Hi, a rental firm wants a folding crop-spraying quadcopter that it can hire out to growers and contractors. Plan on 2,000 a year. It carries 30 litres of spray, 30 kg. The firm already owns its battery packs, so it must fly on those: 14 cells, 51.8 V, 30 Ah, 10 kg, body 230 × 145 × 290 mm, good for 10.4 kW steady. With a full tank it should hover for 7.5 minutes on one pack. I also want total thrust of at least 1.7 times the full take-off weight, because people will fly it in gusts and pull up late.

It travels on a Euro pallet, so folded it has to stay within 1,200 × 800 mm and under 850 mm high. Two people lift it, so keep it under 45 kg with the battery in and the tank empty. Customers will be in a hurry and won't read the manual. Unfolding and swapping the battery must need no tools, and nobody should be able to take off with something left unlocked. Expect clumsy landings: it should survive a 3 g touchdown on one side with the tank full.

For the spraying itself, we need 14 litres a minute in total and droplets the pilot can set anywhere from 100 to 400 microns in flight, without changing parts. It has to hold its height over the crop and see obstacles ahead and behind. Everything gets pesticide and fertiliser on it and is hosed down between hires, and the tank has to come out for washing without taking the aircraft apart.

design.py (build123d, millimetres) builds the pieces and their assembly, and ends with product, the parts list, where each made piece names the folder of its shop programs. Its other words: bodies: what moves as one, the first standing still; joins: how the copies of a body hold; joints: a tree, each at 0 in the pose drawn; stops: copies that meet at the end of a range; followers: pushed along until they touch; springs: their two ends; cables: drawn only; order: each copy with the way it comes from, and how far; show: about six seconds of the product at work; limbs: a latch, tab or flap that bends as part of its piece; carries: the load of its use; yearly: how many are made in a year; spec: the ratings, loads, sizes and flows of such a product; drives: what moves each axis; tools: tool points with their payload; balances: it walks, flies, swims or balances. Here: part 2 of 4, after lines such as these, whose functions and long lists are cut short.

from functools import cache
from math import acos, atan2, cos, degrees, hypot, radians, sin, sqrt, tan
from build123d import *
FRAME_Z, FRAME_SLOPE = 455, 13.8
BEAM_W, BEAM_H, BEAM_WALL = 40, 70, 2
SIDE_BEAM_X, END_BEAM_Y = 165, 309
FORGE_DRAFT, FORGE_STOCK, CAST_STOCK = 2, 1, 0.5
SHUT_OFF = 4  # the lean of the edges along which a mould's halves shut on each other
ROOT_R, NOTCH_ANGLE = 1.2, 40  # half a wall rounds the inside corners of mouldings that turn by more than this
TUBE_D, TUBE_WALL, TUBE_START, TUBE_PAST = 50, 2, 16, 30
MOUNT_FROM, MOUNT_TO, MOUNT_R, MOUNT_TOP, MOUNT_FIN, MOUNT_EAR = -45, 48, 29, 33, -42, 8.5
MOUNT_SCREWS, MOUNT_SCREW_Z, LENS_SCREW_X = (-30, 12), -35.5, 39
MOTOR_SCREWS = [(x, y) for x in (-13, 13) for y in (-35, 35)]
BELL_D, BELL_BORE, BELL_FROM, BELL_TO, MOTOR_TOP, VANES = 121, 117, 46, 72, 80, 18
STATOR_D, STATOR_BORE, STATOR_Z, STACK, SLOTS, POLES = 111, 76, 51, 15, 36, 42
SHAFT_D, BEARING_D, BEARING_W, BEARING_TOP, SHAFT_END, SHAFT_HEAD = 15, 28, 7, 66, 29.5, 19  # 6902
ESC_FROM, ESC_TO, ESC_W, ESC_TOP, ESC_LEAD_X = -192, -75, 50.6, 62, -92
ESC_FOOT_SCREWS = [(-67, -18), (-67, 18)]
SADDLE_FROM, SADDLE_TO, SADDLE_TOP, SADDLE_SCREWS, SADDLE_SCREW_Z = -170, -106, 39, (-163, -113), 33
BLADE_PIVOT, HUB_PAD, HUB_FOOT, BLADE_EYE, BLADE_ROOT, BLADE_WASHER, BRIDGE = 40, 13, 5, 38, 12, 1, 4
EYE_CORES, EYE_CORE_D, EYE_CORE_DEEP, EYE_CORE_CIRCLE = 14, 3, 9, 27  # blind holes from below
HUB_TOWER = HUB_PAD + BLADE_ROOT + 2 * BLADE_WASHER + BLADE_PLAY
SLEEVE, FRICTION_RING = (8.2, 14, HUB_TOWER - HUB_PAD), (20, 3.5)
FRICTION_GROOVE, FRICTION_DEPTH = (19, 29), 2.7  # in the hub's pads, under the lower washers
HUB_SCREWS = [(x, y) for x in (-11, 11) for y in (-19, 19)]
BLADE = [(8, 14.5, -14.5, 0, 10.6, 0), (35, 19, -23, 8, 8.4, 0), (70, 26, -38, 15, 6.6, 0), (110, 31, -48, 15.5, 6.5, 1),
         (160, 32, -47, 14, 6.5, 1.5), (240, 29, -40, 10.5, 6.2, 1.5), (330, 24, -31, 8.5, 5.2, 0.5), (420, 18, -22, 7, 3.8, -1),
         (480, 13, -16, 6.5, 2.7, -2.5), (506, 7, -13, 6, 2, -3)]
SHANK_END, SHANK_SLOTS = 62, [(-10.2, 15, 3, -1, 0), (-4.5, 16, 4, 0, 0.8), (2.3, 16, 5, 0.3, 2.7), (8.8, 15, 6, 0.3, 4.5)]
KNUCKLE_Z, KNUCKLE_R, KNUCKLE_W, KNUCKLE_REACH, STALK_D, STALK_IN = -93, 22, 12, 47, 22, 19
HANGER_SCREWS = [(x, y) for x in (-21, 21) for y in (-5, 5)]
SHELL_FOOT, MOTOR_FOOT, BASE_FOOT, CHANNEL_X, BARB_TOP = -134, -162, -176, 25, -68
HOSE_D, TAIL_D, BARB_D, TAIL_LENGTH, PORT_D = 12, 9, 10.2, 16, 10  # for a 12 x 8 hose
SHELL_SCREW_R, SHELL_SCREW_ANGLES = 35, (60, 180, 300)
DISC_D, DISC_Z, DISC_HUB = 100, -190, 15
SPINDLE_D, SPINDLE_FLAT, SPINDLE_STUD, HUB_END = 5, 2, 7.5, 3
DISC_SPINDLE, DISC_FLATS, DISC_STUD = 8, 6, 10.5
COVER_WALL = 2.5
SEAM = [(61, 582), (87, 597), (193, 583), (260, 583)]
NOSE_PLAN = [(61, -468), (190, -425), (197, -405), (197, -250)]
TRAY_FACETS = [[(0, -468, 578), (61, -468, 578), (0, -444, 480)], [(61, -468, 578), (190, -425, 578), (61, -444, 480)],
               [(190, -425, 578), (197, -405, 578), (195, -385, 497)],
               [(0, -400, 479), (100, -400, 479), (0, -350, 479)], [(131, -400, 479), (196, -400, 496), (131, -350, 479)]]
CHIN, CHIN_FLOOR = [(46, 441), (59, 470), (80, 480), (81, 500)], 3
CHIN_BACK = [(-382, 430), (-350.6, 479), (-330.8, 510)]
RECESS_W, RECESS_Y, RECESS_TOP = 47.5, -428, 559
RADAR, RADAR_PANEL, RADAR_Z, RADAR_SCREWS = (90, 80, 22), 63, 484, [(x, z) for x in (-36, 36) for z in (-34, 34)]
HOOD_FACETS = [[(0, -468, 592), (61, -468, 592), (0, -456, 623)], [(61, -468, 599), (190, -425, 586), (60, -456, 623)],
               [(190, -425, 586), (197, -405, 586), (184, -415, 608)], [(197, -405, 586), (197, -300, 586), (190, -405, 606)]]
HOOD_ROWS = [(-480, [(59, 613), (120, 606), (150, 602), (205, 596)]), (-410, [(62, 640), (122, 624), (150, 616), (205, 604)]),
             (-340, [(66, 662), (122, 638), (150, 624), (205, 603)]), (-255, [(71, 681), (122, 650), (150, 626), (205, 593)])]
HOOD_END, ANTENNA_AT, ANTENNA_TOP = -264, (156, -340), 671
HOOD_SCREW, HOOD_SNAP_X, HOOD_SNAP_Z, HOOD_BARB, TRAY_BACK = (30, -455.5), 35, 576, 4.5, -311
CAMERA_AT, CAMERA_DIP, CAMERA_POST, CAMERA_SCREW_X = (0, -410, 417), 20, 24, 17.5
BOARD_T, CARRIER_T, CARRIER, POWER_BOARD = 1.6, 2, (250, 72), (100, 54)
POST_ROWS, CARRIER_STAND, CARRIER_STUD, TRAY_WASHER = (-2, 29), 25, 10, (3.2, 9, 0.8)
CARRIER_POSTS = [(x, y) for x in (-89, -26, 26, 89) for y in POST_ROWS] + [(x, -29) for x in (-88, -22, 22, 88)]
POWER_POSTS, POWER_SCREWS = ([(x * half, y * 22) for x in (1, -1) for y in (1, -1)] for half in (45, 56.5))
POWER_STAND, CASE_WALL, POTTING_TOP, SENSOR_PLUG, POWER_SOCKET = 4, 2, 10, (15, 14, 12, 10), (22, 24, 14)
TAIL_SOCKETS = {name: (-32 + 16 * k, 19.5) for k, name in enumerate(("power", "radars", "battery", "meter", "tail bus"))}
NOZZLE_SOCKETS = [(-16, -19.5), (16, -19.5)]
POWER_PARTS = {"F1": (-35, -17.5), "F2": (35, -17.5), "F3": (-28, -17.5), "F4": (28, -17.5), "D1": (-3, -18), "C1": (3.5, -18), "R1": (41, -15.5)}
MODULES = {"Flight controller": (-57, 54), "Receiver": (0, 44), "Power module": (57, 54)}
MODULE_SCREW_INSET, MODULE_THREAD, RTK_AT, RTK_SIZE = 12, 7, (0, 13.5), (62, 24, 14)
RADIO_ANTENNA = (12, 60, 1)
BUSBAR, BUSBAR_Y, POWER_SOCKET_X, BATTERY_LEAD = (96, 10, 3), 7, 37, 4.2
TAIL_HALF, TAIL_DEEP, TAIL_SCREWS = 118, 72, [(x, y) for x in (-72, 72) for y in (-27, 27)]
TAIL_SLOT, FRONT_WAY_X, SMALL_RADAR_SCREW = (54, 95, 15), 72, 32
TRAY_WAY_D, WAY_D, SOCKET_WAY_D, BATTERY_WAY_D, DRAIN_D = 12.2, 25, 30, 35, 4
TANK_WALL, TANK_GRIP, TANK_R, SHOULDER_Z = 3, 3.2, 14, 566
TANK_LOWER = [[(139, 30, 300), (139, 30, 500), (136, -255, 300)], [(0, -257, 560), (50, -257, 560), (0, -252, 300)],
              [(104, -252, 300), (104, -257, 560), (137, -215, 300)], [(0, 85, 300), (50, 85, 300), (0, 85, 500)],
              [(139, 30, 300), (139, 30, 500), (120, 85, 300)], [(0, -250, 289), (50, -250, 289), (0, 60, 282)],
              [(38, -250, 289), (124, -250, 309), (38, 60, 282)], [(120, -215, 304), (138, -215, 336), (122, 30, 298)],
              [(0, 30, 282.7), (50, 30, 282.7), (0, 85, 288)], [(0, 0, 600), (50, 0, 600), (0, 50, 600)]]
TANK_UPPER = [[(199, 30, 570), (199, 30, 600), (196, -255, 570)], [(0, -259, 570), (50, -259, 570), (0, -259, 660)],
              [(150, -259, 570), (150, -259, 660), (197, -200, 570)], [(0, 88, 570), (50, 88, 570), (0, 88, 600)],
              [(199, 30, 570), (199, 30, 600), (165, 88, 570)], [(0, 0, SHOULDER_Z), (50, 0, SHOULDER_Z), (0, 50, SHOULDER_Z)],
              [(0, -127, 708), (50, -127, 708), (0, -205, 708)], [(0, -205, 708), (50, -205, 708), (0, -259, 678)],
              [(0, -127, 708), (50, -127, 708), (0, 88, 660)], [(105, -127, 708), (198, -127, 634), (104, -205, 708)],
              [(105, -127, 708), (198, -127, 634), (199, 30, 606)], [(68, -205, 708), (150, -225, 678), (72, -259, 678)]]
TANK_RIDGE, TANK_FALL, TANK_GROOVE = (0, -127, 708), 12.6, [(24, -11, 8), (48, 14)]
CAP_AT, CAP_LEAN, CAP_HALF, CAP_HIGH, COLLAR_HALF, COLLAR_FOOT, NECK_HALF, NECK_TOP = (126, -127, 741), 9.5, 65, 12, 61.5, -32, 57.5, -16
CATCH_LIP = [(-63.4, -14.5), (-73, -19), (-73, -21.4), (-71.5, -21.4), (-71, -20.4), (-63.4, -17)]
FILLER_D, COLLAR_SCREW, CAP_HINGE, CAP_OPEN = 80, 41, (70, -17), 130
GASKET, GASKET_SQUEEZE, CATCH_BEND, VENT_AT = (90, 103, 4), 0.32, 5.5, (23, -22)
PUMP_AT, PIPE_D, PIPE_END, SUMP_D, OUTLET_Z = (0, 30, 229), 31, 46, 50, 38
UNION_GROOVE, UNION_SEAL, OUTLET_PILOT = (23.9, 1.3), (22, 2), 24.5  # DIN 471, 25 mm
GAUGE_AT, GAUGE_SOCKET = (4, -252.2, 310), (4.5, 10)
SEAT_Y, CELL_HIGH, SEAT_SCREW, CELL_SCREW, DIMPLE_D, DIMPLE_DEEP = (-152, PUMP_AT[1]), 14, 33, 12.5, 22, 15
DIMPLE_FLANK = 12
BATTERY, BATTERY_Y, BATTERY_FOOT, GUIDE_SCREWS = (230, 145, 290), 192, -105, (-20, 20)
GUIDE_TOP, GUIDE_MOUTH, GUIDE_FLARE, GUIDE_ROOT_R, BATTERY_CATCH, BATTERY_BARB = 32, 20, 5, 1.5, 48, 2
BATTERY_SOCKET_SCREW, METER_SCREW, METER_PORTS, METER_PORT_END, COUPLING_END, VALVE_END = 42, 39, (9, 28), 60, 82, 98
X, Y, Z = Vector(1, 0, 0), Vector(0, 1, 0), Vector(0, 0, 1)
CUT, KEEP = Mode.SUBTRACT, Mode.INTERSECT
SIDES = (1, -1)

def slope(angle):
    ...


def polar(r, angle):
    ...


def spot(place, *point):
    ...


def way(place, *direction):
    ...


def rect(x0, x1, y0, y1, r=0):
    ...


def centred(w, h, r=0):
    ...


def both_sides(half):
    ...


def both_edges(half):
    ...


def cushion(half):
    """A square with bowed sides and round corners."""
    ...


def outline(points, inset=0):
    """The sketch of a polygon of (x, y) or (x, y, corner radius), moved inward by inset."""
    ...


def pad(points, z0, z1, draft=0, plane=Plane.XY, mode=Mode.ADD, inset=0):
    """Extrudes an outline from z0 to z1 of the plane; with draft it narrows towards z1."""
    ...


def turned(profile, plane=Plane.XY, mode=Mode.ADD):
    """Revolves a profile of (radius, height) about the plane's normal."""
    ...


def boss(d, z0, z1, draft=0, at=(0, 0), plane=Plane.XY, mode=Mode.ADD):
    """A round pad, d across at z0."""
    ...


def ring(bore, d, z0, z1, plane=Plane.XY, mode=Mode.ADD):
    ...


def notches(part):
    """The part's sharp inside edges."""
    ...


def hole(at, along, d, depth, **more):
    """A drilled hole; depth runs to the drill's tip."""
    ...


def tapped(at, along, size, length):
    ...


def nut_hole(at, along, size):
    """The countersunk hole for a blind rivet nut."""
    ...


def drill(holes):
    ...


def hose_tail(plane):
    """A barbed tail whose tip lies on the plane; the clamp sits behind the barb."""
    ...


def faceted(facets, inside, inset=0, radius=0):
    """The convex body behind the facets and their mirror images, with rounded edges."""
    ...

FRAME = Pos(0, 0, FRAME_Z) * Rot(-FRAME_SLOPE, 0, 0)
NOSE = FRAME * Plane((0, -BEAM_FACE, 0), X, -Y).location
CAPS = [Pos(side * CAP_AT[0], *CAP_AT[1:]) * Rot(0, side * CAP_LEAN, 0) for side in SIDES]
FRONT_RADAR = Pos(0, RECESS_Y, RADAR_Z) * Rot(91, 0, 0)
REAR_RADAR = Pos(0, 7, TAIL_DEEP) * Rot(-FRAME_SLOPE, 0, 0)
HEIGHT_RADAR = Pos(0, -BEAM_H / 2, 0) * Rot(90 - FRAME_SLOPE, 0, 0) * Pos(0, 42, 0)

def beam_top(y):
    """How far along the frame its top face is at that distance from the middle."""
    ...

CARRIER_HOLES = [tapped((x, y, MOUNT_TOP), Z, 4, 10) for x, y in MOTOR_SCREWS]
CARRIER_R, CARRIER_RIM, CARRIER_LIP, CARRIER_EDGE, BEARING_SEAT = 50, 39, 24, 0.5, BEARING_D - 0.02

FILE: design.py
def make_stator_carrier(machined=True):
    foot, seat, top = MOUNT_TOP - CAST_STOCK, STATOR_BORE / 2, BEARING_TOP + 3
    with BuildPart() as carrier:
        turned([(13.6, foot), (CARRIER_R, foot), (CARRIER_R - 0.3, CARRIER_RIM), (47, CARRIER_RIM), (46.8, 36.5), (41.3, 36.5, 1), (40.8, STATOR_Z + CAST_STOCK),
                (seat + 0.8, STATOR_Z + CAST_STOCK), (seat + 0.4, STATOR_Z + STACK), (35.5, STATOR_Z + STACK), (34.7, 36, 1), (18.2, 36, 1), (17.4, top),
                (CARRIER_LIP / 2 - 0.5, top), (CARRIER_LIP / 2 - 0.3, BEARING_TOP - CAST_STOCK), (12.9, BEARING_TOP - CAST_STOCK)])
        with PolarLocations(0, 6):
            pad(rect(16, 37, -1.8, 1.8), 35, 58, 1.5)
        for at in MOTOR_SCREWS:
            boss(9.5, 35, 46, 2, at)
        if machined:
            split(bisect_by=Plane.XY.offset(MOUNT_TOP))
            turned([(0, MOUNT_TOP), (BEARING_SEAT / 2 + 0.4, MOUNT_TOP), (BEARING_SEAT / 2, MOUNT_TOP + 0.4), (BEARING_SEAT / 2, BEARING_TOP),
                    (CARRIER_LIP / 2, BEARING_TOP), (CARRIER_LIP / 2, top), (0, top)], mode=CUT)
            turned([(seat - 0.02, STATOR_Z), (45, STATOR_Z), (45, top), (seat - 0.52, STATOR_Z + STACK), (seat - 0.02, STATOR_Z + STACK - 0.5)], mode=CUT)
            turned([(CARRIER_R - CARRIER_EDGE, MOUNT_TOP), (CARRIER_R, MOUNT_TOP), (CARRIER_R, MOUNT_TOP + CARRIER_EDGE)], mode=CUT)
            drill(CARRIER_HOLES)
    return carrier.part


LID_HOLES = [tapped((x, y, MOTOR_TOP), -Z, 4, 12) for x, y in HUB_SCREWS]
VANE_FOOT, SHAFT_SEAT, LID_SEAT = 67, SHAFT_D + 0.01, SHAFT_D - 0.02


def make_bell_lid(machined=True):
    under, r = MOTOR_TOP - 3, BELL_D / 2
    with BuildPart() as lid:
        turned([(6.7, MOTOR_TOP), (r - 5, MOTOR_TOP), (r - 0.1, MOTOR_TOP - 1.2), (r, under), (12.5, under, 1), (12.2, 70), (9.6, 70), (9.4, BEARING_TOP - CAST_STOCK), (7.1, BEARING_TOP - CAST_STOCK)])
        with PolarLocations(0, VANES):
            pad(rect(30, 57, -1.2, 1.2), under, BELL_TO, 2)
            pad(rect(55, r - 0.2, -2, 2, 0.8), under, VANE_FOOT, 1.5)
        for at in HUB_SCREWS:
            boss(9, under, 70, 2, at)
        if machined:
            ring(BELL_BORE - 0.04, BELL_D + 2, 60, BELL_TO, mode=CUT)
            boss(24, 60, BEARING_TOP, mode=CUT)
            boss(LID_SEAT, 60, MOTOR_TOP, mode=CUT)
            drill(LID_HOLES)
    return lid.part


CIRCLIP_GROOVE = (14.3, 1.1)  # DIN 471, 15 mm


def make_motor_shaft():
    r, head = SHAFT_SEAT / 2, SHAFT_HEAD / 2 - 0.02
    with BuildPart() as shaft:
        turned([(0, SHAFT_END), (r - 0.5, SHAFT_END), (r, SHAFT_END + 0.5), (r, MOTOR_TOP), (head, MOTOR_TOP), (head, MOTOR_TOP + 2.5), (0, MOTOR_TOP + 2.5)])
        ring(CIRCLIP_GROOVE[0], SHAFT_D + 1, MOUNT_TOP - CIRCLIP_GROOVE[1], MOUNT_TOP, mode=CUT)
    return shaft.part


SPACER = (25, BEARING_D - 0.1, BEARING_TOP - MOUNT_TOP - 2 * BEARING_W)
INNER_SPACER = (SHAFT_D + 0.2, 18, SPACER[2])  # the shaft is pressed through both inner rings without loading the balls


def make_bearing_spacer():
    return make_ring(*SPACER)


def make_inner_spacer():
    return make_ring(*INNER_SPACER)


def make_stator():
    with BuildPart() as stator:
        ring(STATOR_BORE, 85, STATOR_Z, STATOR_Z + STACK)
        with PolarLocations(0, SLOTS):
            pad(both_edges([(42, 1.8), (53.5, 1.8), (53.5, 3.8), (STATOR_D / 2 - 0.1, 3.8)]), STATOR_Z, STATOR_Z + STACK)
            pad(rect(-3.4, 3.4, STATOR_Z - 3.5, STATOR_Z + STACK + 3.5, 3), 43.5, 53, plane=Plane.YZ)
    return stator.part


def make_magnet_ring():
    with BuildPart() as rotor:
        ring(BELL_BORE, BELL_D, BELL_FROM, BELL_TO)
        with PolarLocations(0, POLES):
            pad(rect(STATOR_D / 2 + 0.5, BELL_BORE / 2 + 0.2, -3.4, 3.4), STATOR_Z, STATOR_Z + STACK)
    return rotor.part


def make_hub(machined=True):
    with BuildPart() as hub:
        pad(centred(36, 50, 6.5), -FORGE_STOCK, HUB_FOOT, 3)
        pad(centred(2 * BLADE_PIVOT, 22), -FORGE_STOCK, HUB_PAD - 3, 3)
        pad(centred(33, 18, 5), 4, HUB_TOWER - 0.5, 3)
        for side in SIDES:
            boss(37, -FORGE_STOCK, HUB_PAD + FORGE_STOCK, 3, (side * BLADE_PIVOT, 0))
        if machined:
            split(bisect_by=Plane.XY)
            boss(SHAFT_HEAD, 0, 3, mode=CUT)
            for side in SIDES:
                boss(40, HUB_PAD, HUB_TOWER, at=(side * BLADE_PIVOT, 0), mode=CUT)
                boss(8, 0, HUB_PAD, at=(side * BLADE_PIVOT, 0), mode=CUT)
                with Locations((side * BLADE_PIVOT, 0)):
                    ring(*FRICTION_GROOVE, HUB_PAD - FRICTION_DEPTH, HUB_PAD, mode=CUT)
            for at in HUB_SCREWS:
                boss(4.5, 0, HUB_FOOT, at=at, mode=CUT)
    return hub.part


BRIDGE_HOLES = [hole((side * BLADE_PIVOT, 0, BRIDGE), -Z, 8.1, 9) for side in SIDES]


def make_hub_bridge(drilled=True):
    with BuildPart() as bridge:
        pad(centred(2 * BLADE_PIVOT, 22), 0, BRIDGE, 3)
        for side in SIDES:
            boss(36, 0, BRIDGE, 3, (side * BLADE_PIVOT, 0))
            pad(rect(-53, 53, side * 7.2, side * 10.2, 1.2), BRIDGE, BRIDGE + 3.5, 3)
        if drilled:
            drill(BRIDGE_HOLES)
    return bridge.part


def camber_point(station, t):
    """A point of the section's middle line, t of the way from the leading edge."""
    x, lead, trail, pitch, _, rise = station
    y = lead + (trail - lead) * t
    return Vector(x, y, rise + y * slope(pitch) + min(pitch, 6) / 50 * (lead - trail) * t * (1 - t))


def aerofoil(station):
    """A cambered section with a round nose and a 0.9 mm trailing edge; towards the root it fills out into an oval shank."""
    thick, shank = station[4], max(0, (BLADE[2][0] - station[0]) / (BLADE[2][0] - BLADE[0][0]))

    def skin(t, side):
        foil = 1.4845 * sqrt(t) - 0.63 * t - 1.758 * t ** 2 + 1.4215 * t ** 3 - 0.518 * t ** 4  # NACA four-digit
        half = (thick - 0.9 * t) * (foil + shank * (sqrt(t * (1 - t)) - foil)) + 0.45 * t + 2 * shank * t ** 8
        return camber_point(station, t) + Z * side * half

    steps = (0.015, 0.07, 0.2, 0.4, 0.7, 1)
    points = [skin(t, 1) for t in reversed(steps)] + [skin(0, 0)] + [skin(t, -1) for t in steps]
    run = [-sqrt(t) for t in reversed(steps)] + [0] + [sqrt(t) for t in steps]
    return Face(Wire([Edge.make_spline(points, parameters=run), Edge.make_line(points[-1], points[0])]))


@cache
def make_blade_ccw():
    with BuildPart() as blade:
        loft([aerofoil(station) for station in BLADE])
        r, face = BLADE_EYE / 2, BLADE_ROOT / 2
        turned([(0, -face), (r - 0.2, -face), (r, -1.4), (r, 1.4), (r - 0.2, face), (0, face)], Plane(Rot(0, 0, 180)))
        with PolarLocations(EYE_CORE_CIRCLE / 2, EYE_CORES):  # the eye stays whole at each side, where it carries the blade's pull
            boss(EYE_CORE_D, -face, EYE_CORE_DEEP - face, 0.5, mode=CUT)
        for y, start, fan, floor, rise in SHANK_SLOTS:
            with BuildPart(mode=CUT):
                pad([(start, y - 1.6, 0.8), (SHANK_END, y + fan - 1.6, 0.8), (SHANK_END, y + fan + 1.6, 0.8), (start, y + 1.6, 0.8)], -9, 9, 1.5)
                split(bisect_by=Plane(Pos(start, 0, floor) * Rot(0, -rise, 0)), keep=Keep.BOTTOM)
        boss(SLEEVE[1] + 0.25, -BLADE_ROOT, BLADE_ROOT, mode=CUT)
    return blade.part


def make_blade_cw():
    return mirror(make_blade_ccw(), Plane.XZ)


def make_pivot_sleeve():
    return make_ring(*SLEEVE)


def make_speed_controller():
    half = ESC_W / 2
    with BuildPart() as case:
        pad(both_sides([(half - 3, TUBE_D / 2), (half, 28), (half, ESC_TOP - 4), (half - 4, ESC_TOP)]), ESC_FROM, ESC_TO, plane=Plane.YZ)
        chamfer(case.faces().sort_by(Axis.X)[0].edges(), 2)
        with Locations(*[(-176 + 5.5 * k, 0) for k in range(10)]):
            pad(centred(3, 60), ESC_TOP - 8, ESC_TOP, mode=CUT)
        pad(rect(-120, -88, -18, 18, 2), ESC_TOP, ESC_TOP + 0.8)
        pad(rect(-9, 9, 37, 52, 2), ESC_FROM, ESC_FROM + 0.8, plane=Plane.YZ, mode=CUT)
        pad(rect(ESC_TO - 1, -62, -24, 24, 3), MOUNT_TOP, MOUNT_TOP + 4)
        pad(rect(ESC_TO - 1, -63, -12, 12, 3), MOUNT_TOP, ESC_TOP - 4)
        for at in ESC_FOOT_SCREWS:
            boss(4.5, MOUNT_TOP, MOUNT_TOP + 4, at=at, mode=CUT)
        for side in SIDES:
            for x in SADDLE_SCREWS:
                boss(3, side * half, side * (half - 7), at=(x, SADDLE_SCREW_Z), plane=Plane.XZ, mode=CUT)
            for x in (ESC_FROM + 8, ESC_TO - 6):
                boss(5.5, side * half, side * (half + 1.6), 25, (x, 52), Plane.XZ)
    return case.part


SADDLE_FACE = ESC_W / 2 + 3.05
SADDLE_HOLES = [hole((x, side * SADDLE_FACE, SADDLE_SCREW_Z), Y * -side, 3.4, 6) for x in SADDLE_SCREWS for side in SIDES]


def saddle_section(r, top=SADDLE_TOP, lean=0.5):
    """A U round the tube whose legs lean outward."""
    return both_sides([(r * slope(45 - lean / 2), -r, r - 0.001), (r / cos(radians(lean)) + top * slope(lean), top)])


def saddle_bevels():
    """The legs' inner edges are bevelled, wider towards the top, so that the parting leans across their ends."""
    r, top = TUBE_D / 2, SADDLE_TOP + 1
    for x, inward in ((SADDLE_FROM, 1), (SADDLE_TO, -1)):
        for side in SIDES:
            foot, edge, face = (Vector(x + inward * ((SADDLE_TOP - z) * slope(0.5) + deep), side * y, z)
                                for deep, y, z in ((0, r, 0), (0, r + top * slope(SHUT_OFF), top), (1.2, r, top)))
            with BuildPart() as bevel:
                pad(rect(x - 2, x + 2, side * (r - 1), side * (r + 4)), 0, top)
                split(bisect_by=Plane(foot, z_dir=(face - foot).cross(edge - foot) * inward * side))
            add(bevel.part, mode=CUT)


def make_controller_saddle(drilled=True):
    r = TUBE_D / 2
    with BuildPart() as saddle:
        pad(saddle_section(r + 3), SADDLE_FROM, SADDLE_TO, plane=Plane.YZ)
        for x in SADDLE_SCREWS:
            with BuildPart():
                turned([(r, x - 6), (r + 2.8, x - 5.5), (r + 2.8, x + 5.5), (r, x + 6)], Plane((0, 0, -2), Y, X))
                split(bisect_by=Plane.XY.offset(-2), keep=Keep.BOTTOM)
        pad(rect(SADDLE_FROM, SADDLE_TO, -40, 40), SADDLE_TOP, -40, 0.5, mode=KEEP)
        pad(saddle_section(r + 0.02, SADDLE_TOP + 1), SADDLE_FROM, SADDLE_TO, plane=Plane.YZ, mode=CUT)
        saddle_bevels()
        if drilled:
            drill(SADDLE_HOLES)
    return saddle.part


PLUG_HOLES = [hole((side * TUBE_D / 2, 0, LENS_SCREW_X - MOUNT_TO), X * -side, 3.1, 6) for side in SIDES]
PLUG_SPIGOT = [(21.7, -15), (24.3, -15), (24.75, -14), (24.9, 0)]
LAMP_BOARD_D, LAMP_SEAT = 42.6, 1


def make_lamp_lens(drilled=True):
    with BuildPart() as lens:
        turned([*PLUG_SPIGOT, (MOUNT_R - 0.5, 0), (MOUNT_R - 0.5, 3), (22.5, 3), (20.5, 15, 4), (0, 17), (0, 14.5), (18.3, 12.7, 2), (20, LAMP_SEAT), (21.4, LAMP_SEAT)])
        pad([(-11, -25), (-9, MOUNT_FIN, 4), (9, MOUNT_FIN, 4), (11, -25)], 0, 3, 0.5)
        with GridLocations(6, 1, 3, 1):
            pad(rect(-1, 1, MOUNT_FIN + 2, -21.3, 0.6), 3, 8, 2)
        if drilled:
            drill(PLUG_HOLES)
    return lens.part


def make_lamp_board():
    with BuildPart() as board:
        boss(LAMP_BOARD_D, 0, BOARD_T)
    return board.part


END_CAP_ROOF = 19


def hose_slot(mode=Mode.ADD):
    pad(rect(-13, 13, -35, -10), -15, END_CAP_ROOF - 3, SHUT_OFF, mode=mode)


def make_end_cap(drilled=True):
    with BuildPart() as cap:
        turned([*PLUG_SPIGOT, (MOUNT_R - 0.5, 0), (MOUNT_R - 0.5, 3), (24.2, 3), (23, END_CAP_ROOF + 2.5, 5), (0, END_CAP_ROOF + 2.5), (0, END_CAP_ROOF), (20.6, END_CAP_ROOF, 2.5), (21.4, 0)])
        hose_slot(CUT)
        if drilled:
            drill(PLUG_HOLES)
    return cap.part


# Nozzle

STALK_PIN = KNUCKLE_REACH - STALK_IN / 2
KNUCKLE_HOLES = [hole((0, side * 14, -STALK_PIN), Y * -side, 3.2, 6) for side in SIDES]


def stalk_holes(up):
    return [hole((0, side * STALK_D / 2, up * STALK_PIN), Y * -side, 2.3, 8.5) for side in SIDES]


def stalk_web(up):
    """What the knuckle's screws bite into, across the hollow stalk."""
    pad(centred(5.8, 16), up * (KNUCKLE_REACH - STALK_IN + 2), up * (STALK_PIN + 3.5), 1)


def make_nozzle_hanger(drilled=True):
    top = MOUNT_FIN - KNUCKLE_Z
    with BuildPart() as hanger:
        pad(centred(60, 36, 8), top, KNUCKLE_REACH - 7, 1)
        pad(centred(55, 31, 5.5), KNUCKLE_REACH - 7, KNUCKLE_REACH, 1, mode=CUT)
        boss(STALK_D - 0.3, KNUCKLE_REACH, KNUCKLE_REACH - STALK_IN, 0.5)
        boss(14.5, top, KNUCKLE_REACH - STALK_IN + 3, 0.5, mode=CUT)
        stalk_web(1)
        for at in HANGER_SCREWS:
            boss(3.4, top, KNUCKLE_REACH, at=at, mode=CUT)
        if drilled:
            drill(stalk_holes(1))
    return hanger.part


def make_knuckle(drilled=True):
    with BuildPart() as knuckle:
        turned([(0, 0.6 - KNUCKLE_R), (14, -KNUCKLE_R, 1.5), (14, -KNUCKLE_REACH), (0, -KNUCKLE_REACH)])
        boss(2 * KNUCKLE_R + 0.8, 15, 0, 1, plane=Plane.XZ, mode=CUT)
        turned([(0, 0), (KNUCKLE_R, 0), (KNUCKLE_R - 0.2, -KNUCKLE_W, 6), (0, -KNUCKLE_W)], Plane.XZ)
        pad(rect(-9, 9, -23.5, -16, 1), 0, -10.5, 1, Plane.XZ)
        turned([(6.6, 0), (KNUCKLE_R - 2.6, 0), (KNUCKLE_R - 2.8, 2.6 - KNUCKLE_W, 3.4), (6.9, 2.6 - KNUCKLE_W, 1)], Plane.XZ, CUT)
        pad(rect(5, 20, -4, 0), 2 - KNUCKLE_W, 0, 1, Plane.XZ, inset=(2 - KNUCKLE_W) * slope(1))
        pad(rect(7.5, 18, -4, 0, 0.8), 0, 4, 1, Plane.XZ)  # the two halves' lugs meet when the nozzle points straight down
        boss(6.4, 0, -KNUCKLE_W, 0.6, plane=Plane.XZ, mode=CUT)
        boss(STALK_D, -KNUCKLE_REACH, -KNUCKLE_R - 4, 0.5, mode=CUT)
        if drilled:
            drill(KNUCKLE_HOLES)
    return knuckle.part


SHELL_SCREWS = [polar(SHELL_SCREW_R, angle) for angle in SHELL_SCREW_ANGLES]
CHANNEL_WAIST, NOZZLE_FLOOR, NOZZLE_MOTOR_D, NOZZLE_MOTOR_SCREWS = -90, 3, 35, [(0, -10), (0, 10)]


def nozzle_room():
    return [(0, STALK_IN - KNUCKLE_REACH - 3), (7.2, STALK_IN - KNUCKLE_REACH - 3), (7.5, -KNUCKLE_REACH - 2), (9.8, -KNUCKLE_REACH - 5), (10.3, -73, 12), (28.5, -113, 12), (29.5, SHELL_FOOT), (0, SHELL_FOOT)]


def make_nozzle_shell(drilled=True):
    top = STALK_IN - KNUCKLE_REACH
    with BuildPart() as shell:
        turned([(0, top), (STALK_D / 2 - 0.32, top), (STALK_D / 2 - 0.15, -KNUCKLE_REACH), (12.3, -KNUCKLE_REACH), (12.8, -72, 10), (31, -112, 14), (32, SHELL_FOOT), (0, SHELL_FOOT)])
        for at in SHELL_SCREWS:
            boss(8, SHELL_FOOT, SHELL_FOOT + 10, 1, at)
        boss(BARB_D + 1.6, -112, BARB_TOP - TAIL_LENGTH, 1, plane=Plane((CHANNEL_X, 0), -X))
        hose_tail(Plane((CHANNEL_X, 0, BARB_TOP)))
        with BuildPart(mode=CUT):
            turned(nozzle_room())
            pad(rect(CHANNEL_X - 6.5, 40, -6.5, 6.5, 6), -85, SHELL_FOOT, 0.5, mode=CUT)
        stalk_web(-1)
        for end in (BARB_TOP, SHELL_FOOT):
            boss(6 + 2 * abs(end - CHANNEL_WAIST) * slope(0.5), end, CHANNEL_WAIST, 0.5, (CHANNEL_X, 0), mode=CUT)
        for at in SHELL_SCREWS:
            boss(2.3, SHELL_FOOT, SHELL_FOOT + 8, at=at, mode=CUT)
        if drilled:
            drill(SHELL_HOLES)
    return shell.part


SHELL_HOLES = stalk_holes(-1) + [hole((0, -12.6, -59), Y, 7, 7)]


def make_nozzle_base():
    """The motor's cooler: its sleeve takes the heat through conducting paste, and gives it to the spray in the channel and to the downwash."""
    under, r = MOTOR_FOOT - NOZZLE_FLOOR, NOZZLE_MOTOR_D / 2
    with BuildPart() as base:
        turned([(5.6, MOTOR_FOOT), (r + 0.1, MOTOR_FOOT), (r + 0.6, SHELL_FOOT), (r + 2.4, SHELL_FOOT), (r + 3.2, MOTOR_FOOT, 1), (29.2, MOTOR_FOOT, 1),
                (30, SHELL_FOOT), (32, SHELL_FOOT), (31.3, BASE_FOOT), (29.8, BASE_FOOT), (29.4, under), (5.5, under)])
        with PolarLocations(0, 3, 90, 270):
            pad(rect(r + 1.5, 31, -1.6, 1.6), MOTOR_FOOT, SHELL_FOOT, 1.2)
        for at in SHELL_SCREWS:
            boss(8, SHELL_FOOT, SHELL_FOOT - NOZZLE_FLOOR, 1, at)
            boss(3.4, SHELL_FOOT - NOZZLE_FLOOR, SHELL_FOOT, 1.5, at, mode=CUT)
        pad(rect(r + 0.3, 30.5, -7.6, 7.6), MOTOR_FOOT, SHELL_FOOT, 1)
        pad(rect(CHANNEL_X - 5.5, 30.6, -5.5, 5.5), under, BASE_FOOT, 1)
        pad(rect(30.6, 32.1, -3.5, 3.5), SHELL_FOOT, SHELL_FOOT - NOZZLE_FLOOR, 1)  # the gate's land
        boss(7.5, SHELL_FOOT, BASE_FOOT, 1, (CHANNEL_X, 0), mode=CUT)
        boss(11.4, SHELL_FOOT, SHELL_FOOT - 1.2, 1, (CHANNEL_X, 0), mode=CUT)
        for at in NOZZLE_MOTOR_SCREWS:
            boss(3.5, MOTOR_FOOT, under, 1.5, at, mode=CUT)
    return base.part


def flatted(z0, z1, play=0, mode=Mode.ADD):
    """A small motor's spindle with its flat; with play, the bore that it drives."""
    with BuildPart() as spindle:
        boss(SPINDLE_D + 2 * play, z0, z1)
        split(bisect_by=Plane.YZ.offset(SPINDLE_FLAT + play), keep=Keep.BOTTOM)
    add(spindle.part, mode=mode)


def twin_flatted(z0, z1, play=0, draft=0, mode=Mode.ADD):
    """The nozzle spindle's end with its two flats; with play, the bore that it drives."""
    with BuildPart() as spindle:
        boss(DISC_SPINDLE + 2 * play, z1, z0, draft)
        pad(centred(DISC_FLATS + 2 * play, 2 * DISC_SPINDLE), z1, z0, draft, mode=KEEP)
    add(spindle.part, mode=mode)


def make_spray_disc():
    r = DISC_D / 2
    with BuildPart() as disc:
        turned([(0, 0), (r, 0), (r - 0.2, 2), (7.2, 2, 1), (7, DISC_HUB), (0, DISC_HUB)])
        with PolarLocations(0, 24):
            pad(rect(33, r - 1, -0.7, 0.7), 2, 5, 2)
        twin_flatted(HUB_END, DISC_HUB, 0.13, 0.5, CUT)
        boss(5.2, 0, HUB_END, mode=CUT)
    return disc.part


def make_nozzle_motor():
    r, bore = NOZZLE_MOTOR_D / 2, DISC_SPINDLE / 2 + 0.02
    with BuildPart() as motor:
        turned([(0, MOTOR_FOOT + 46), (r, MOTOR_FOOT + 46, 2), (r, MOTOR_FOOT), (bore, MOTOR_FOOT), (bore, MOTOR_FOOT + 40), (0, MOTOR_FOOT + 40)])
        for at in NOZZLE_MOTOR_SCREWS:
            boss(3, MOTOR_FOOT, MOTOR_FOOT + 6, at=at, mode=CUT)
    return motor.part


def make_nozzle_spindle():
    with BuildPart() as spindle:
        boss(DISC_SPINDLE, MOTOR_FOOT + 40, DISC_Z + DISC_HUB)
        twin_flatted(DISC_Z + HUB_END, DISC_Z + DISC_HUB)
        boss(5, DISC_Z + HUB_END, DISC_Z + HUB_END - DISC_STUD)
    return spindle.part


# Nose

def upright_facets(lean):
    """The nose's plan as walls that lean out by so many degrees, going up."""
    facets = []
    for (x0, y0), (x1, y1) in zip([(0, NOSE_PLAN[0][1]), *NOSE_PLAN], NOSE_PLAN):
        out = Vector(y1 - y0, x0 - x1).normalized() * 100 * slope(lean)
        facets.append([(x0, y0, 585), (x1, y1, 585), (x0 + out.X, y0 + out.Y, 685)])
    return facets


def level(z):
    return [(0, 0, z), (50, 0, z), (0, 50, z)]


def below_seam(lift=0, mode=Mode.ADD):
    pad(both_sides([*[(x, z + lift) for x, z in SEAM], (SEAM[-1][0], 380)]), 200, 540, plane=Plane.XZ, mode=mode)


@cache
def tray_body(inset):
    back = [[tuple(spot(NOSE, *p)) for p in facet] for facet in (
        level(0), [(100, 0, 0), (100, 30, 0), (186, 0, 6)], [(170, 0, 4.9), (170, 30, 4.9), (197, 0, 26)])]
    back.append([(0, TRAY_BACK, HOOD_SNAP_Z), (50, TRAY_BACK, HOOD_SNAP_Z), (0, TRAY_BACK + 1, HOOD_SNAP_Z + 60)])
    chin_front = [tuple(spot(FRONT_RADAR, *p)) for p in level(0)]
    foot, root, top = CHIN_BACK
    chin_back = [foot, top] if inset else [foot, (*root, ROOT_R), (-345, root[1])]  # outside, a cove leads into the tray's floor
    floor = CHIN[0][1] + inset * (CHIN_FLOOR / COVER_WALL - 1)
    with BuildPart() as body:
        add(faceted(upright_facets(1) + TRAY_FACETS + back + [level(620)], (0, -400, 540), inset, 4 - inset))
        pad(rect(-RECESS_W, RECESS_W, -500, RECESS_Y, 2), 430, RECESS_TOP + inset, 1, mode=CUT, inset=-inset - (RADAR_Z - 430) * slope(1))
        fillet(body.edges(Select.NEW) if inset else notches(body.part), ROOT_R)
        with BuildPart() as chin:
            pad(both_sides([(x, max(z, floor), 4) for x, z in CHIN]), 330, 440, plane=Plane.XZ, inset=inset)
            add(faceted([chin_front], (0, -400, 460), inset), mode=KEEP)
            pad([(-450, foot[1]), *chin_back, (-450, top[1])], -90, 90, plane=Plane.YZ, mode=KEEP, inset=inset)
            if inset:
                fillet(chin.edges().filter_by(Axis.Y, reverse=True), ROOT_R)
    return body.part


CAMERA_SCREWS = [(0, CAMERA_AT[1] + y) for y in (-5, 5)]
TRAY_WAYS = [(-34, -408), (0, -386), (30, -386)]  # payload, level gauge and camera leads
TRAY_HOLES = ([hole(spot(NOSE, x, y), way(NOSE, 0, 0, 1), 3.4, 5) for x, y in CARRIER_POSTS]
              + [hole(spot(FRONT_RADAR, *at), way(FRONT_RADAR, 0, 0, -1), d, 3.2 + 0.3 * d) for at, d in [*[(at, 3.4) for at in RADAR_SCREWS], ((0, 20), 8)]]
              + [hole((*at, CHIN[0][1]), Z, 3.2, 5) for at in CAMERA_SCREWS] + [hole((*at, CHIN[0][1]), Z, TRAY_WAY_D, 7.5) for at in TRAY_WAYS]
              + [hole((side * HOOD_SCREW[0], HOOD_SCREW[1], RECESS_TOP + COVER_WALL), -Z, 3.2, 5) for side in SIDES]
              + [hole((-28, -386, CHIN[0][1]), Z, DRAIN_D, 6)])


def tray_catches(foot, mode=Mode.ADD):
    """The room of the hood's two catches, which narrow from the seam down."""
    with BuildPart() as room:
        for x in (-HOOD_SNAP_X, HOOD_SNAP_X):
            pad(rect(x - HOOD_BARB, x + HOOD_BARB, TRAY_BACK - 2, TRAY_BACK + 6), SEAM[0][1], foot, SHUT_OFF)
    add(room.part, mode=mode)


def make_nose_tray(drilled=True):
    with BuildPart() as tray:
        add(tray_body(0))
        add(tray_body(COVER_WALL), mode=CUT)
        below_seam(mode=KEEP)
        with BuildPart():  # the hood's catches
            pad([(TRAY_BACK - 1, HOOD_SNAP_Z - 2), (TRAY_BACK + 1.4, HOOD_SNAP_Z - 2), (TRAY_BACK + 1.4, HOOD_SNAP_Z - 1), (TRAY_BACK + 0.15, SEAM[0][1]), (TRAY_BACK - 1, SEAM[0][1])],
                -RECESS_W, RECESS_W, plane=Plane.YZ)
            tray_catches(HOOD_SNAP_Z - 2, KEEP)
        if drilled:
            drill(TRAY_HOLES)
    return tray.part


def hood_section(y, points, drop):
    right, left = ([Vector(side * x, y, z - drop) for x, z in points] for side in SIDES)
    feet = [Vector(side * points[-1][0], y, 560) for side in SIDES]
    crown = Edge.make_three_point_arc(left[0], (0, y, points[0][1] + 1 - drop), right[0])
    return Face(Wire([crown, Edge.make_spline(right), Edge.make_line(right[-1], feet[0]), Edge.make_line(*feet), Edge.make_line(feet[1], left[-1]), Edge.make_spline(left[::-1])]))

@cache
def hood_body(inset):
    with BuildPart() as body:
        loft([hood_section(y, points, 1.1 * inset) for y, points in HOOD_ROWS])
        add(faceted(upright_facets(-1) + HOOD_FACETS, (0, -400, 590), inset), mode=KEEP)
        with Locations(*[(side * ANTENNA_AT[0], ANTENNA_AT[1]) for side in SIDES]):
            turned([(0, 600), (31 - inset, 600), (16.5 - 0.8 * inset, ANTENNA_TOP - inset, 4 - inset), (0, ANTENNA_TOP - inset)])
    return body.part


HOOD_TAB, HOOD_RIB = (TRAY_BACK - 0.6, TRAY_BACK + 3), TRAY_BACK + 13
HOOD_EYE = (HOOD_SNAP_Z - 2.2, SEAM[0][1] + 1)


def hood_eyes(back, mode=Mode.ADD):
    for x in (-HOOD_SNAP_X, HOOD_SNAP_X):
        pad(rect(x - HOOD_BARB - 0.5, x + HOOD_BARB + 0.5, *HOOD_EYE), -HOOD_TAB[0], -back, plane=Plane.XZ, mode=mode)


def make_hood():
    with BuildPart() as hood:
        add(hood_body(0))
        add(hood_body(COVER_WALL), mode=CUT)
        below_seam(mode=CUT)
        split(bisect_by=Plane((0, HOOD_END, 680), z_dir=(0, -1, -0.02)))
        with BuildPart():  # snap tabs and screw posts
            for side in SIDES:
                pad(rect(side * HOOD_SNAP_X - 10.5, side * HOOD_SNAP_X + 10.5, *HOOD_TAB), 672, HOOD_SNAP_Z - 7, 0.5)
                for x in (HOOD_SNAP_X - 7.6, HOOD_SNAP_X + 7.6):
                    pad(rect(side * x - 1.6, side * x + 1.6, TRAY_BACK, HOOD_RIB), 672, HOOD_SNAP_Z - 2, 0.5)
                boss(7, 632, RECESS_TOP + COVER_WALL, 0.5, (side * HOOD_SCREW[0], HOOD_SCREW[1]))
            add(hood_body(COVER_WALL / 2), mode=KEEP)
        fillet(notches(hood.part), ROOT_R)
        for side in SIDES:
            boss(2.3, RECESS_TOP, RECESS_TOP + 12, at=(side * HOOD_SCREW[0], HOOD_SCREW[1]), mode=CUT)
        hood_eyes(HOOD_TAB[1], CUT)
    return hood.part


def make_antenna():
    with BuildPart() as antenna:
        turned([(0, 0), (12, 0, 1), (13.5, -48), (5, -48), (5, -56), (0, -56)])
    return antenna.part


def tray_cheek(side):
    """A place on the inside of the tray's slanted front, with y upward."""
    a, b, c = (Vector(side * x, y, z) for x, y, z in TRAY_FACETS[1])
    inward = (b - a).cross(c - a).normalized() * side
    return Plane(a + (b - a) * 0.35 + (c - a) * 0.45 + inward * COVER_WALL, (a - b) * side, inward).location


def make_radio_antenna():
    with BuildPart() as antenna:
        pad(centred(*RADIO_ANTENNA[:2], 1), 0, RADIO_ANTENNA[2])
        boss(5, 0, 3)
    return antenna.part


def make_front_radar():
    w, h, deep = RADAR
    with BuildPart() as radar:
        pad(centred(w, h, 4), 0, deep - 3)
        pad(centred(w - 8, h, 4), deep - 3, deep)
        pad(centred(RADAR_PANEL, h), deep, deep + 1.5, 30)
        for at in RADAR_SCREWS:
            boss(3.4, 0, deep, at=at, mode=CUT)
    return radar.part


def make_small_radar():
    with BuildPart() as radar:
        pad(centred(74, 44, 6), 0, 4)
        pad(centred(54, 44, 5), 4, 16, 8)
        for side in SIDES:
            boss(3.4, 0, 4, at=(side * SMALL_RADAR_SCREW, 0), mode=CUT)
    return radar.part


def make_camera_bracket():
    with BuildPart() as bracket:
        pad(centred(42, 26, 3), 0, 4, 1)
        pad(centred(29, 25, 3), 4, 9, 1)
        pad(centred(19, 24, 3), 9, CAMERA_POST, 1)
        pad(centred(24, 20, 1.5), 0, 6.5, 1, mode=CUT)
        pad(centred(14, 19, 1.5), 0, CAMERA_POST - 3, 1, mode=CUT)
        pad(centred(6, 20), CAMERA_POST - 2, CAMERA_POST - 10, 1)
        for side in SIDES:
            boss(3.4, 0, 4, at=(side * CAMERA_SCREW_X, 0), mode=CUT)
        for x, y in CAMERA_SCREWS:
            boss(2.3, CAMERA_POST, CAMERA_POST - 7.6, at=(x, y - CAMERA_AT[1]), mode=CUT)
    return bracket.part


CAMERA_FACE = Plane(Pos(0, -22, -29) * Rot(90 + CAMERA_DIP, 0, 0))
CAMERA_LAMP_X = 36


def make_camera():
    with BuildPart() as camera:
        pad(both_sides([(44, -15, 2), (54, -5, 2), (54, 9, 2), (48, 15, 2)]), -36, 0, plane=CAMERA_FACE)
        pad(centred(42, 26, 3), -14, 0)
        ring(9, 15, 0, 1.5, CAMERA_FACE)
        for side in SIDES:
            boss(19, 0, -4, at=(side * CAMERA_LAMP_X, 0), plane=CAMERA_FACE, mode=CUT)
            boss(3, 0, -7, at=(side * CAMERA_SCREW_X, 0), mode=CUT)
    return camera.part


def make_camera_lamp():
    with BuildPart() as lamp:
        turned([(0, -4), (9.5, -4), (9.5, 0), (8.5, 0), (3, -2.5), (0, -1.5)])
    return lamp.part


# Boards and tail

# Each module's case spans a bay between four posts, so that its weight doesn't bend the board
MODULE_SCREWS = {name: [(side * (wide / 2 - MODULE_SCREW_INSET), y) for side in SIDES for y in POST_ROWS] for name, (_, wide) in MODULES.items()}
CARRIER_BOARD_HOLES = CARRIER_POSTS + [(MODULES[name][0] + x, y) for name, screws in MODULE_SCREWS.items() for x, y in screws]
BATTERY_LEADS = [(x * BUSBAR_Y, y * BUSBAR_Y) for x in SIDES for y in SIDES]
POWER_CASE = [size + 4.8 for size in POWER_BOARD]


def bare_board(size, thick, holes, leads=()):
    with BuildPart() as board:
        pad(centred(*size), 0, thick)
        with Locations(*holes):
            Hole(1.6)
        for at in leads:
            boss(BATTERY_LEAD, 0, thick, at=at, mode=CUT)
    return board.part


def make_carrier_board():
    return bare_board(CARRIER, CARRIER_T, CARRIER_BOARD_HOLES)


def make_power_board():
    return bare_board(POWER_BOARD, BOARD_T, POWER_POSTS, BATTERY_LEADS)


def make_module(name):
    wide = MODULES[name][1]
    with BuildPart() as module:
        pad(rect(-wide / 2, wide / 2, -16, 36, 5), 0, -6)
        pad(rect(-wide / 2, wide / 2, -16, 36, 5), -6, -19, 5, inset=1.5)
        for at in MODULE_SCREWS[name]:
            boss(3, 0, -MODULE_THREAD, at=at, mode=CUT)
    return module.part


def make_block(w, h, deep, cap=0, key=0):
    """A cased module, or a socket with its plug; key: where a coded one has its keyway."""
    with BuildPart() as block:
        pad(centred(w, h, 3), 0, deep)
        if cap:
            pad(centred(w - 2, h - 2, 4), deep, deep + cap, 8)
            pad(rect(-3, 3, h / 2 - 2, h / 2 + 1.5), deep - 5, deep + 4)
        if key:
            pad(rect(key - 1, key + 1, -h / 2, 2.5 - h / 2), deep - 5, deep + cap, mode=CUT)
    return block.part


BUSBAR_HOLES = [hole((side * BUSBAR_Y, 0, BUSBAR[2]), -Z, BATTERY_LEAD, 6) for side in SIDES]


def make_busbar():
    with BuildPart() as bar:
        pad(centred(*BUSBAR[:2]), 0, BUSBAR[2])
        drill(BUSBAR_HOLES)
    return bar.part


def make_power_case():
    """The tray in which the power board is potted; its floor holds the battery leads clear of the beam's edge."""
    rim, (w, h) = POTTING_TOP + 0.5, POWER_BOARD
    with BuildPart() as case:
        pad(centred(*POWER_CASE, 2), 0, rim, 1)
        pad(centred(w + 1, h + 1), rim, CASE_WALL, 1, mode=CUT)
        for (x, y), post in zip(POWER_SCREWS, POWER_POSTS):
            pad(rect(post[0], x + (4 if x > 0 else -4), y - 4, y + 4, 2), 0, CASE_WALL, 1)
            boss(3.4, CASE_WALL, 0, 1, (x, y), mode=CUT)
            boss(5, CASE_WALL, POWER_STAND, 1, post)
        fillet(notches(case.part), CASE_WALL / 2)
        for post in POWER_POSTS:
            boss(3, POWER_STAND, POWER_STAND + BOARD_T, 1, post)
        for at in BATTERY_LEADS:
            boss(7.1, CASE_WALL, 0, 1, at, mode=CUT)
    return case.part


def make_potting():  # the resin is drawn with a room round each small part that it buries
    (w, h), top = POWER_BOARD, POWER_STAND + BOARD_T
    with BuildPart() as resin:
        pad(centred(w + 1, h + 1), CASE_WALL, POTTING_TOP)
        add(make_power_case(), mode=CUT)
        pad(centred(w, h), POWER_STAND, top, mode=CUT)
        for side in SIDES:
            with Locations((0, side * BUSBAR_Y)):
                pad(centred(*BUSBAR[:2]), top, top + BUSBAR[2], mode=CUT)
            with Locations((side * POWER_SOCKET_X, 0)):
                pad(centred(*POWER_SOCKET[:2], 3), top + BUSBAR[2], POTTING_TOP, mode=CUT)
        with Locations(*TAIL_SOCKETS.values(), *NOZZLE_SOCKETS):
            pad(centred(*SENSOR_PLUG[:2], 3), top, POTTING_TOP, mode=CUT)
        with Locations(*POWER_PARTS.values()):
            pad(centred(4.5, 6.8), top, top + 2.8, mode=CUT)
        for at in BATTERY_LEADS:
            boss(7.2, CASE_WALL, POWER_STAND, at=at, mode=CUT)
    return resin.part


@cache
def tail_body(inset):
    half = BEAM_H / 2
    facets = [[tuple(spot(place, *p)) for p in level(0)] for place in (REAR_RADAR, HEIGHT_RADAR)]
    facets += [level(-20), [(0, half, 0), (50, half, 0), (0, half - 2, 60)], [(TAIL_HALF, 0, 0), (TAIL_HALF, 20, 0), (TAIL_HALF - 3, 0, 40)],
               [(TAIL_HALF - 2, 0, 30), (TAIL_HALF - 2, 20, 27), (62, 0, TAIL_DEEP + 2)]]
    with BuildPart() as body:
        add(faceted(facets, (0, 0, 20), inset, 5 - inset))
        for x, y in TAIL_SCREWS:
            out = 1 if y > 0 else -1
            pad(rect(x - 7.5, x + 7.5, y - out * 7.5, y + out * 25, 6), 90, COVER_WALL - inset * 1.01 - (inset > 2), 1, mode=CUT, inset=-inset)
    return body.part


TAIL_HOLES = [hole(spot(place, x, 0), way(place, 0, 0, -1), d, 6) for place in (REAR_RADAR, HEIGHT_RADAR) for x, d in ((-SMALL_RADAR_SCREW, 3.4), (0, 8), (SMALL_RADAR_SCREW, 3.4))]
TAIL_HOLES += [hole(spot(HEIGHT_RADAR, side * 48, 0), way(HEIGHT_RADAR, -Z), DRAIN_D, 6) for side in SIDES]


def make_tail_cover(drilled=True):
    with BuildPart() as cover:
        add(tail_body(0))
        add(tail_body(COVER_WALL), mode=CUT)
        split(bisect_by=Plane.XY)
        fillet(notches(cover.part), ROOT_R)
        for at in TAIL_SCREWS:
            boss(4.5, 0, COVER_WALL, at=at, mode=CUT)
        if drilled:
            drill(TAIL_HOLES)
    return cover.part


# Battery bay

BAY_HALF = SIDE_BEAM_X - BEAM_W / 2
SOCKET_TOP = BEAM_H / 2 + 24


def make_battery():
    w, deep, high = BATTERY
    top, plug = BATTERY_FOOT + high, END_BEAM_Y - BATTERY_Y
    with BuildPart() as pack:
        pad(centred(w, deep, 16), BATTERY_FOOT, top)
        chamfer(pack.faces().sort_by(Axis.Z)[-1].edges(), 6)
        pad(centred(w + 20, 24, 3), BATTERY_FOOT, 60)
        chamfer(pack.faces().sort_by(Axis.Z)[0].edges(), GUIDE_ROOT_R)
        pad([(60, SOCKET_TOP), (plug + 18, SOCKET_TOP), (plug + 18, SOCKET_TOP + 35, 6), (60, SOCKET_TOP + 85)], -35, 35, plane=Plane.YZ)
        for side in SIDES:
            pad(rect(side * 10, side * 22, plug - 2, plug + 2), SOCKET_TOP, SOCKET_TOP - 11)
            pad(rect(side * 10, side * 22, plug - 2, plug + 2), SOCKET_TOP - 11, SOCKET_TOP - 14, 25)
        pad(rect(-5, 5, plug - 2, plug + 2), SOCKET_TOP, SOCKET_TOP - 8, 5)  # the data contacts
        pad(rect(-16, 16, plug + 15, plug + 19), BEAM_H / 2 + BATTERY_CATCH - 0.3, BEAM_H / 2 + BATTERY_CATCH + 20, mode=CUT)
        pad(both_sides([(75, top), (65, top + 26, 8)]), -11, 11, plane=Plane.XZ)
        pad(both_sides([(58, top), (53, top + 16, 5)]), -11, 11, plane=Plane.XZ, mode=CUT)
        with GridLocations(24, deep, 7, 2):
            pad(centred(10, 4), BATTERY_FOOT + 25, 40, mode=CUT)
    return pack.part


def make_battery_socket():
    top, barb = SOCKET_TOP - BEAM_H / 2, BATTERY_CATCH
    with BuildPart() as socket:
        pad(centred(98, 36, 5), 0, 4)
        pad(centred(70, 36, 5), 4, top)
        for x0, x1 in ((-22, -10), (-5, 5), (10, 22)):
            pad(rect(x0 - 0.7, x1 + 0.7, -2, 2), 9, top, mode=CUT)
            pad(rect(x0 - 2, x1 + 2, -3.3, 3.3), top, top - 2.5, 30, mode=CUT)
        for side in SIDES:
            boss(4.5, 0, 4, at=(side * BATTERY_SOCKET_SCREW, 0), mode=CUT)
        pad([(17, 1), (21, 1), (21, barb + 6), (29, barb + 15), (27.4, barb + 16.4), (18.8, barb + 7), (18 - BATTERY_BARB, barb + 0.8), (18 - BATTERY_BARB, barb),
             (18.8, barb), (18.8, 4), (17, 4)], -14, 14, plane=Plane.YZ)  # the latch that keeps the pack plugged in
        pad([(20, 1), (27, 1), (27, 42), (23, 42), (23, 40), (21.5, 40), (21.5, 36), (23, 36), (23, 4), (20, 4)], -6, 6, plane=Plane.YZ)  # its switch, pressed while the latch is bent
    return socket.part


def make_battery_guide():
    reach, mouth = BAY_HALF - BATTERY[0] / 2 - 0.5, GUIDE_TOP + GUIDE_MOUTH
    with BuildPart() as guide:
        for side in SIDES:
            rail = [(12.1, BATTERY_FOOT - 3), (15.6, BATTERY_FOOT - 3), (15.6, GUIDE_TOP), (15.6 + GUIDE_FLARE, mouth), (12.1 + GUIDE_FLARE, mouth), (12.1, GUIDE_TOP)]
            pad([(side * x, y, 1) for x, y in rail], 3, reach, 0.5)
            pad(rect(side * 4.5, side * 8, BATTERY_FOOT - 20, BATTERY_FOOT - 1, 1), 3, reach, 0.5)  # the shelf's ribs are staggered from the rails, and leave no lump
        pad([(GUIDE_TOP, reach), (mouth, reach - GUIDE_FLARE), (mouth, reach)], -30, 30, plane=Plane.YZ, mode=CUT)
        pad(rect(-30, 30, BATTERY_FOOT - 22, mouth + 2, 5), 0, 4, 1)
        pad(rect(-28, 28, BATTERY_FOOT - 4, BATTERY_FOOT + 0.15, 1), 3, reach + 14, 0.5)
        fillet(notches(guide.part), GUIDE_ROOT_R)
        for z in GUIDE_SCREWS:
            boss(4.5, 0, 4, at=(0, z), mode=CUT)
    return guide.part


# Tank

@cache
def tank_body(inset):
    with BuildPart() as neck:
        pad(cushion(NECK_HALF), -100, NECK_TOP - inset, inset=inset)
        fillet(neck.faces().sort_by(Axis.Z)[-1].edges(), 5 - inset)
    with BuildPart() as sump:
        turned([(0, OUTLET_Z + inset), (SUMP_D / 2 - inset, OUTLET_Z + inset, 4 - inset), (SUMP_D / 2 - inset, 70), (0, 70)], Plane(PUMP_AT))
    lower = faceted(TANK_LOWER, (0, -100, 450), inset, TANK_R - inset)
    with BuildPart() as body:
        add(faceted(TANK_UPPER, (0, -100, 620), inset, TANK_R - inset))
        for fall in (0, TANK_FALL):
            pad(both_sides(TANK_GROOVE), -300, 300, plane=Plane(Pos(TANK_RIDGE) * Rot(90 - fall, 0, 0)), mode=CUT, inset=-inset)
        r, deep = DIMPLE_D / 2 + inset / cos(radians(DIMPLE_FLANK)), DIMPLE_DEEP + inset
        for side in SIDES:  # the rear load cells' cones locate the tank
            turned([(0, 0), (r, 0), (r - deep * slope(DIMPLE_FLANK), deep, 2 + inset), (0, deep)], Plane((side * SIDE_BEAM_X, SEAT_Y[1], SHOULDER_Z)), CUT)
        for solid, blend in ((lower, 1 + inset), (sump.part, 4 + inset), *[(neck.part.moved(cap), 4 + inset) for cap in CAPS]):
            add(solid)
            if blend:
                fillet(body.edges(Select.NEW), blend)
    return body.part


COLLAR_SCREWS = [(x * COLLAR_SCREW, y * COLLAR_SCREW) for x in SIDES for y in SIDES]
GAUGE, GAUGE_HOLE = Pos(GAUGE_AT) * Rot(91.1, 0, 0), 12
TANK_HOLES = ([nut_hole(spot(cap, *at, NECK_TOP), way(cap, 0, 0, -1), 3) for cap in CAPS for at in COLLAR_SCREWS]
              + [hole(Vector(PUMP_AT) + Z * OUTLET_Z, Z, OUTLET_PILOT, 12), hole(GAUGE.position, way(GAUGE, 0, 0, -1), GAUGE_HOLE, 8)])


def make_tank():
    with BuildPart() as tank:
        add(tank_body(0))
        add(tank_body(TANK_WALL), mode=CUT)
        for cap in CAPS:
            boss(FILLER_D, 0, NECK_TOP - 2 * TANK_WALL, plane=Plane(cap), mode=CUT)
        drill(TANK_HOLES)
    return tank.part


COLLAR_TOP, GASKET_TOP, CATCH_Z = NECK_TOP + 3, NECK_TOP + (1 - GASKET_SQUEEZE) * GASKET[2], -20
CATCH_TAB, CATCH_SLOT, CATCH_WINDOW = rect(-15, 15, -64, -62.2), 17, (7.3, -62.7, -60.8)
BARB_TIP, HOOK_TIP, HOOK_TOP = -62.2, -61, CATCH_Z - 0.05
COLLAR_HOLES = [hole((side * 19, *CAP_HINGE), X * -side, 2.95, 7) for side in SIDES]
CAP_HOLES = [hole((side * 14.5, *CAP_HINGE), X * -side, 3.2, 7) for side in SIDES]


def make_filler_collar(drilled=True):
    (y, z), seat = CAP_HINGE, GASKET[1] / 2 + 0.3
    with BuildPart() as collar:
        pad(cushion(COLLAR_HALF), COLLAR_FOOT, COLLAR_TOP, 1)
        with BuildPart():  # hinge ears
            for side in SIDES:
                pad(rect(side * 14.6, side * 19, 55, 80), COLLAR_FOOT, COLLAR_TOP, 0.5)
            pad([(59, COLLAR_FOOT), (y + 4.3, COLLAR_FOOT), (y + 4, COLLAR_TOP, 4), (59, COLLAR_TOP)], -20, 20, plane=Plane.YZ, mode=KEEP)
        pad(cushion(NECK_HALF + 0.9), COLLAR_FOOT, NECK_TOP, 1, mode=CUT)
        boss(GASKET[1] + 4, COLLAR_TOP, GASKET_TOP + 1.6, 3)  # the lip that traps the gasket
        fillet(notches(collar.part), ROOT_R)
        pad([(2 - COLLAR_HALF, CATCH_Z), (BARB_TIP, CATCH_Z), (BARB_TIP, CATCH_Z + 1), (2 - COLLAR_HALF, CATCH_Z + 6)], -7, 7, plane=Plane.YZ)
        turned([(0, NECK_TOP), (seat, NECK_TOP), (seat, GASKET_TOP, 0.5), (0, GASKET_TOP)], mode=CUT)
        boss(GASKET[1] - 2.4, NECK_TOP, 0, mode=CUT)
        for at in COLLAR_SCREWS:
            boss(3.2, COLLAR_TOP, NECK_TOP, at=at, mode=CUT)
        if drilled:
            drill(COLLAR_HOLES)
    return collar.part


def catch_slot(mode=Mode.ADD):
    """The gap in the cap's skirt that frees the catch."""
    pad(both_sides([(CATCH_SLOT, -30), (CATCH_SLOT, -CAP_HIGH), (CATCH_SLOT - (CAP_HIGH - COVER_WALL) * slope(SHUT_OFF), -COVER_WALL)]), CAP_HALF - 7, 200, plane=Plane.XZ, mode=mode)


def catch_window():  # over the hook
    (half, front, back), lean = CATCH_WINDOW, -HOOK_TOP * slope(SHUT_OFF)
    loft([Pos(0, 0, HOOK_TOP) * outline(rect(-half, half, front + 0.2, back)), outline(rect(-half - lean, half + lean, front, back + lean))], ruled=True, mode=CUT)


def make_filler_cap(drilled=True):
    y, z = CAP_HINGE
    seal = (GASKET[0] + GASKET[1]) / 4 - 0.5
    with BuildPart() as cap:
        pad(cushion(CAP_HALF), -CAP_HIGH, -2, 1.5)
        pad(cushion(CAP_HALF), -2, 0, 40, inset=(CAP_HIGH - 2) * slope(1.5))
        pad(cushion(CAP_HALF), -CAP_HIGH, -COVER_WALL, 1.5, mode=CUT, inset=COVER_WALL)
        turned([(seal - 1.2, -2), (seal + 1.2, -2), (seal + 1, GASKET_TOP), (seal - 1, GASKET_TOP)])
        with GridLocations(46, 1, 2, 1):
            pad(centred(35, 73, 6), -2, -9.5, 12)
            pad(centred(31, 69, 4), 0, -7, 12, mode=CUT)
        catch_slot(CUT)
        pad(CATCH_TAB, -COVER_WALL, -24, 0.5)
        with BuildPart():  # the finger's lip
            pad(rect(-14.8, 14.8, -24, -12), 63, 74, 1, Plane.XZ)
            pad(CATCH_LIP, -15, 15, plane=Plane.YZ, mode=KEEP)
        catch_window()
        pad([(-63, HOOK_TOP), (HOOK_TIP, HOOK_TOP), (HOOK_TIP - 0.1, HOOK_TOP - 0.8), (-62.6, -24), (-63, -24)], -7, 7, plane=Plane.YZ)  # the hook
        with Locations(VENT_AT):  # the vent valve's seat
            boss(3, -6, -10, mode=CUT)
            with PolarLocations(4.3, 4):
                boss(2.5, -6, -10, mode=CUT)
        with BuildPart():  # hinge ears with their stop
            for side in SIDES:
                pad(rect(side * 10.3, side * 14.5, 55, 90), -8, z - 5, 0.5)
            pad([(63, -8), (y + 11, -CAP_HIGH), (y + 10.8, z - 4, 1), (63.3, z - 4, 3)], -20, 20, plane=Plane.YZ, mode=KEEP)
        if drilled:
            drill(CAP_HOLES)
    return cap.part


def make_vent_valve():  # lets air in as the tank empties
    with BuildPart() as valve:
        turned([(0, -11.3), (3, -11.1), (7, -10), (7, -9.5), (1.5, -9.5), (1.5, -7), (2.1, -7), (1, -4.5), (0, -4.5)])
    return valve.part


def make_cap_gasket():
    return make_ring(*GASKET)


STRAINER_DEEP = 45


def make_strainer():
    r, floor = FILLER_D / 2 - 0.4, -STRAINER_DEEP
    with BuildPart() as basket:
        turned([(0, floor), (r - 5, floor, 3), (r, 0), (GASKET[0] / 2 - 0.6, 0), (GASKET[0] / 2 - 0.5, 1.6), (r - 1.4, 1.6), (r - 6.4, floor + 1.6, 1.5), (0, floor + 1.6)])
        for k in range(-7, 8):
            long = sqrt(30 ** 2 - (3.6 * k) ** 2)
            with GridLocations(1, long + 1.5, 1, 2):
                pad(rect(3.6 * k - 0.6, 3.6 * k + 0.6, 0.75 - long / 2, long / 2 - 0.75), floor, floor + 1.6, mode=CUT)
    return basket.part


def seat_rise(y):
    return SHOULDER_Z - CELL_HIGH - spot(FRAME, 0, beam_top(y), BEAM_H / 2).Z


SEAT_FOOT = Plane(Rot(-FRAME_SLOPE, 0, 0))
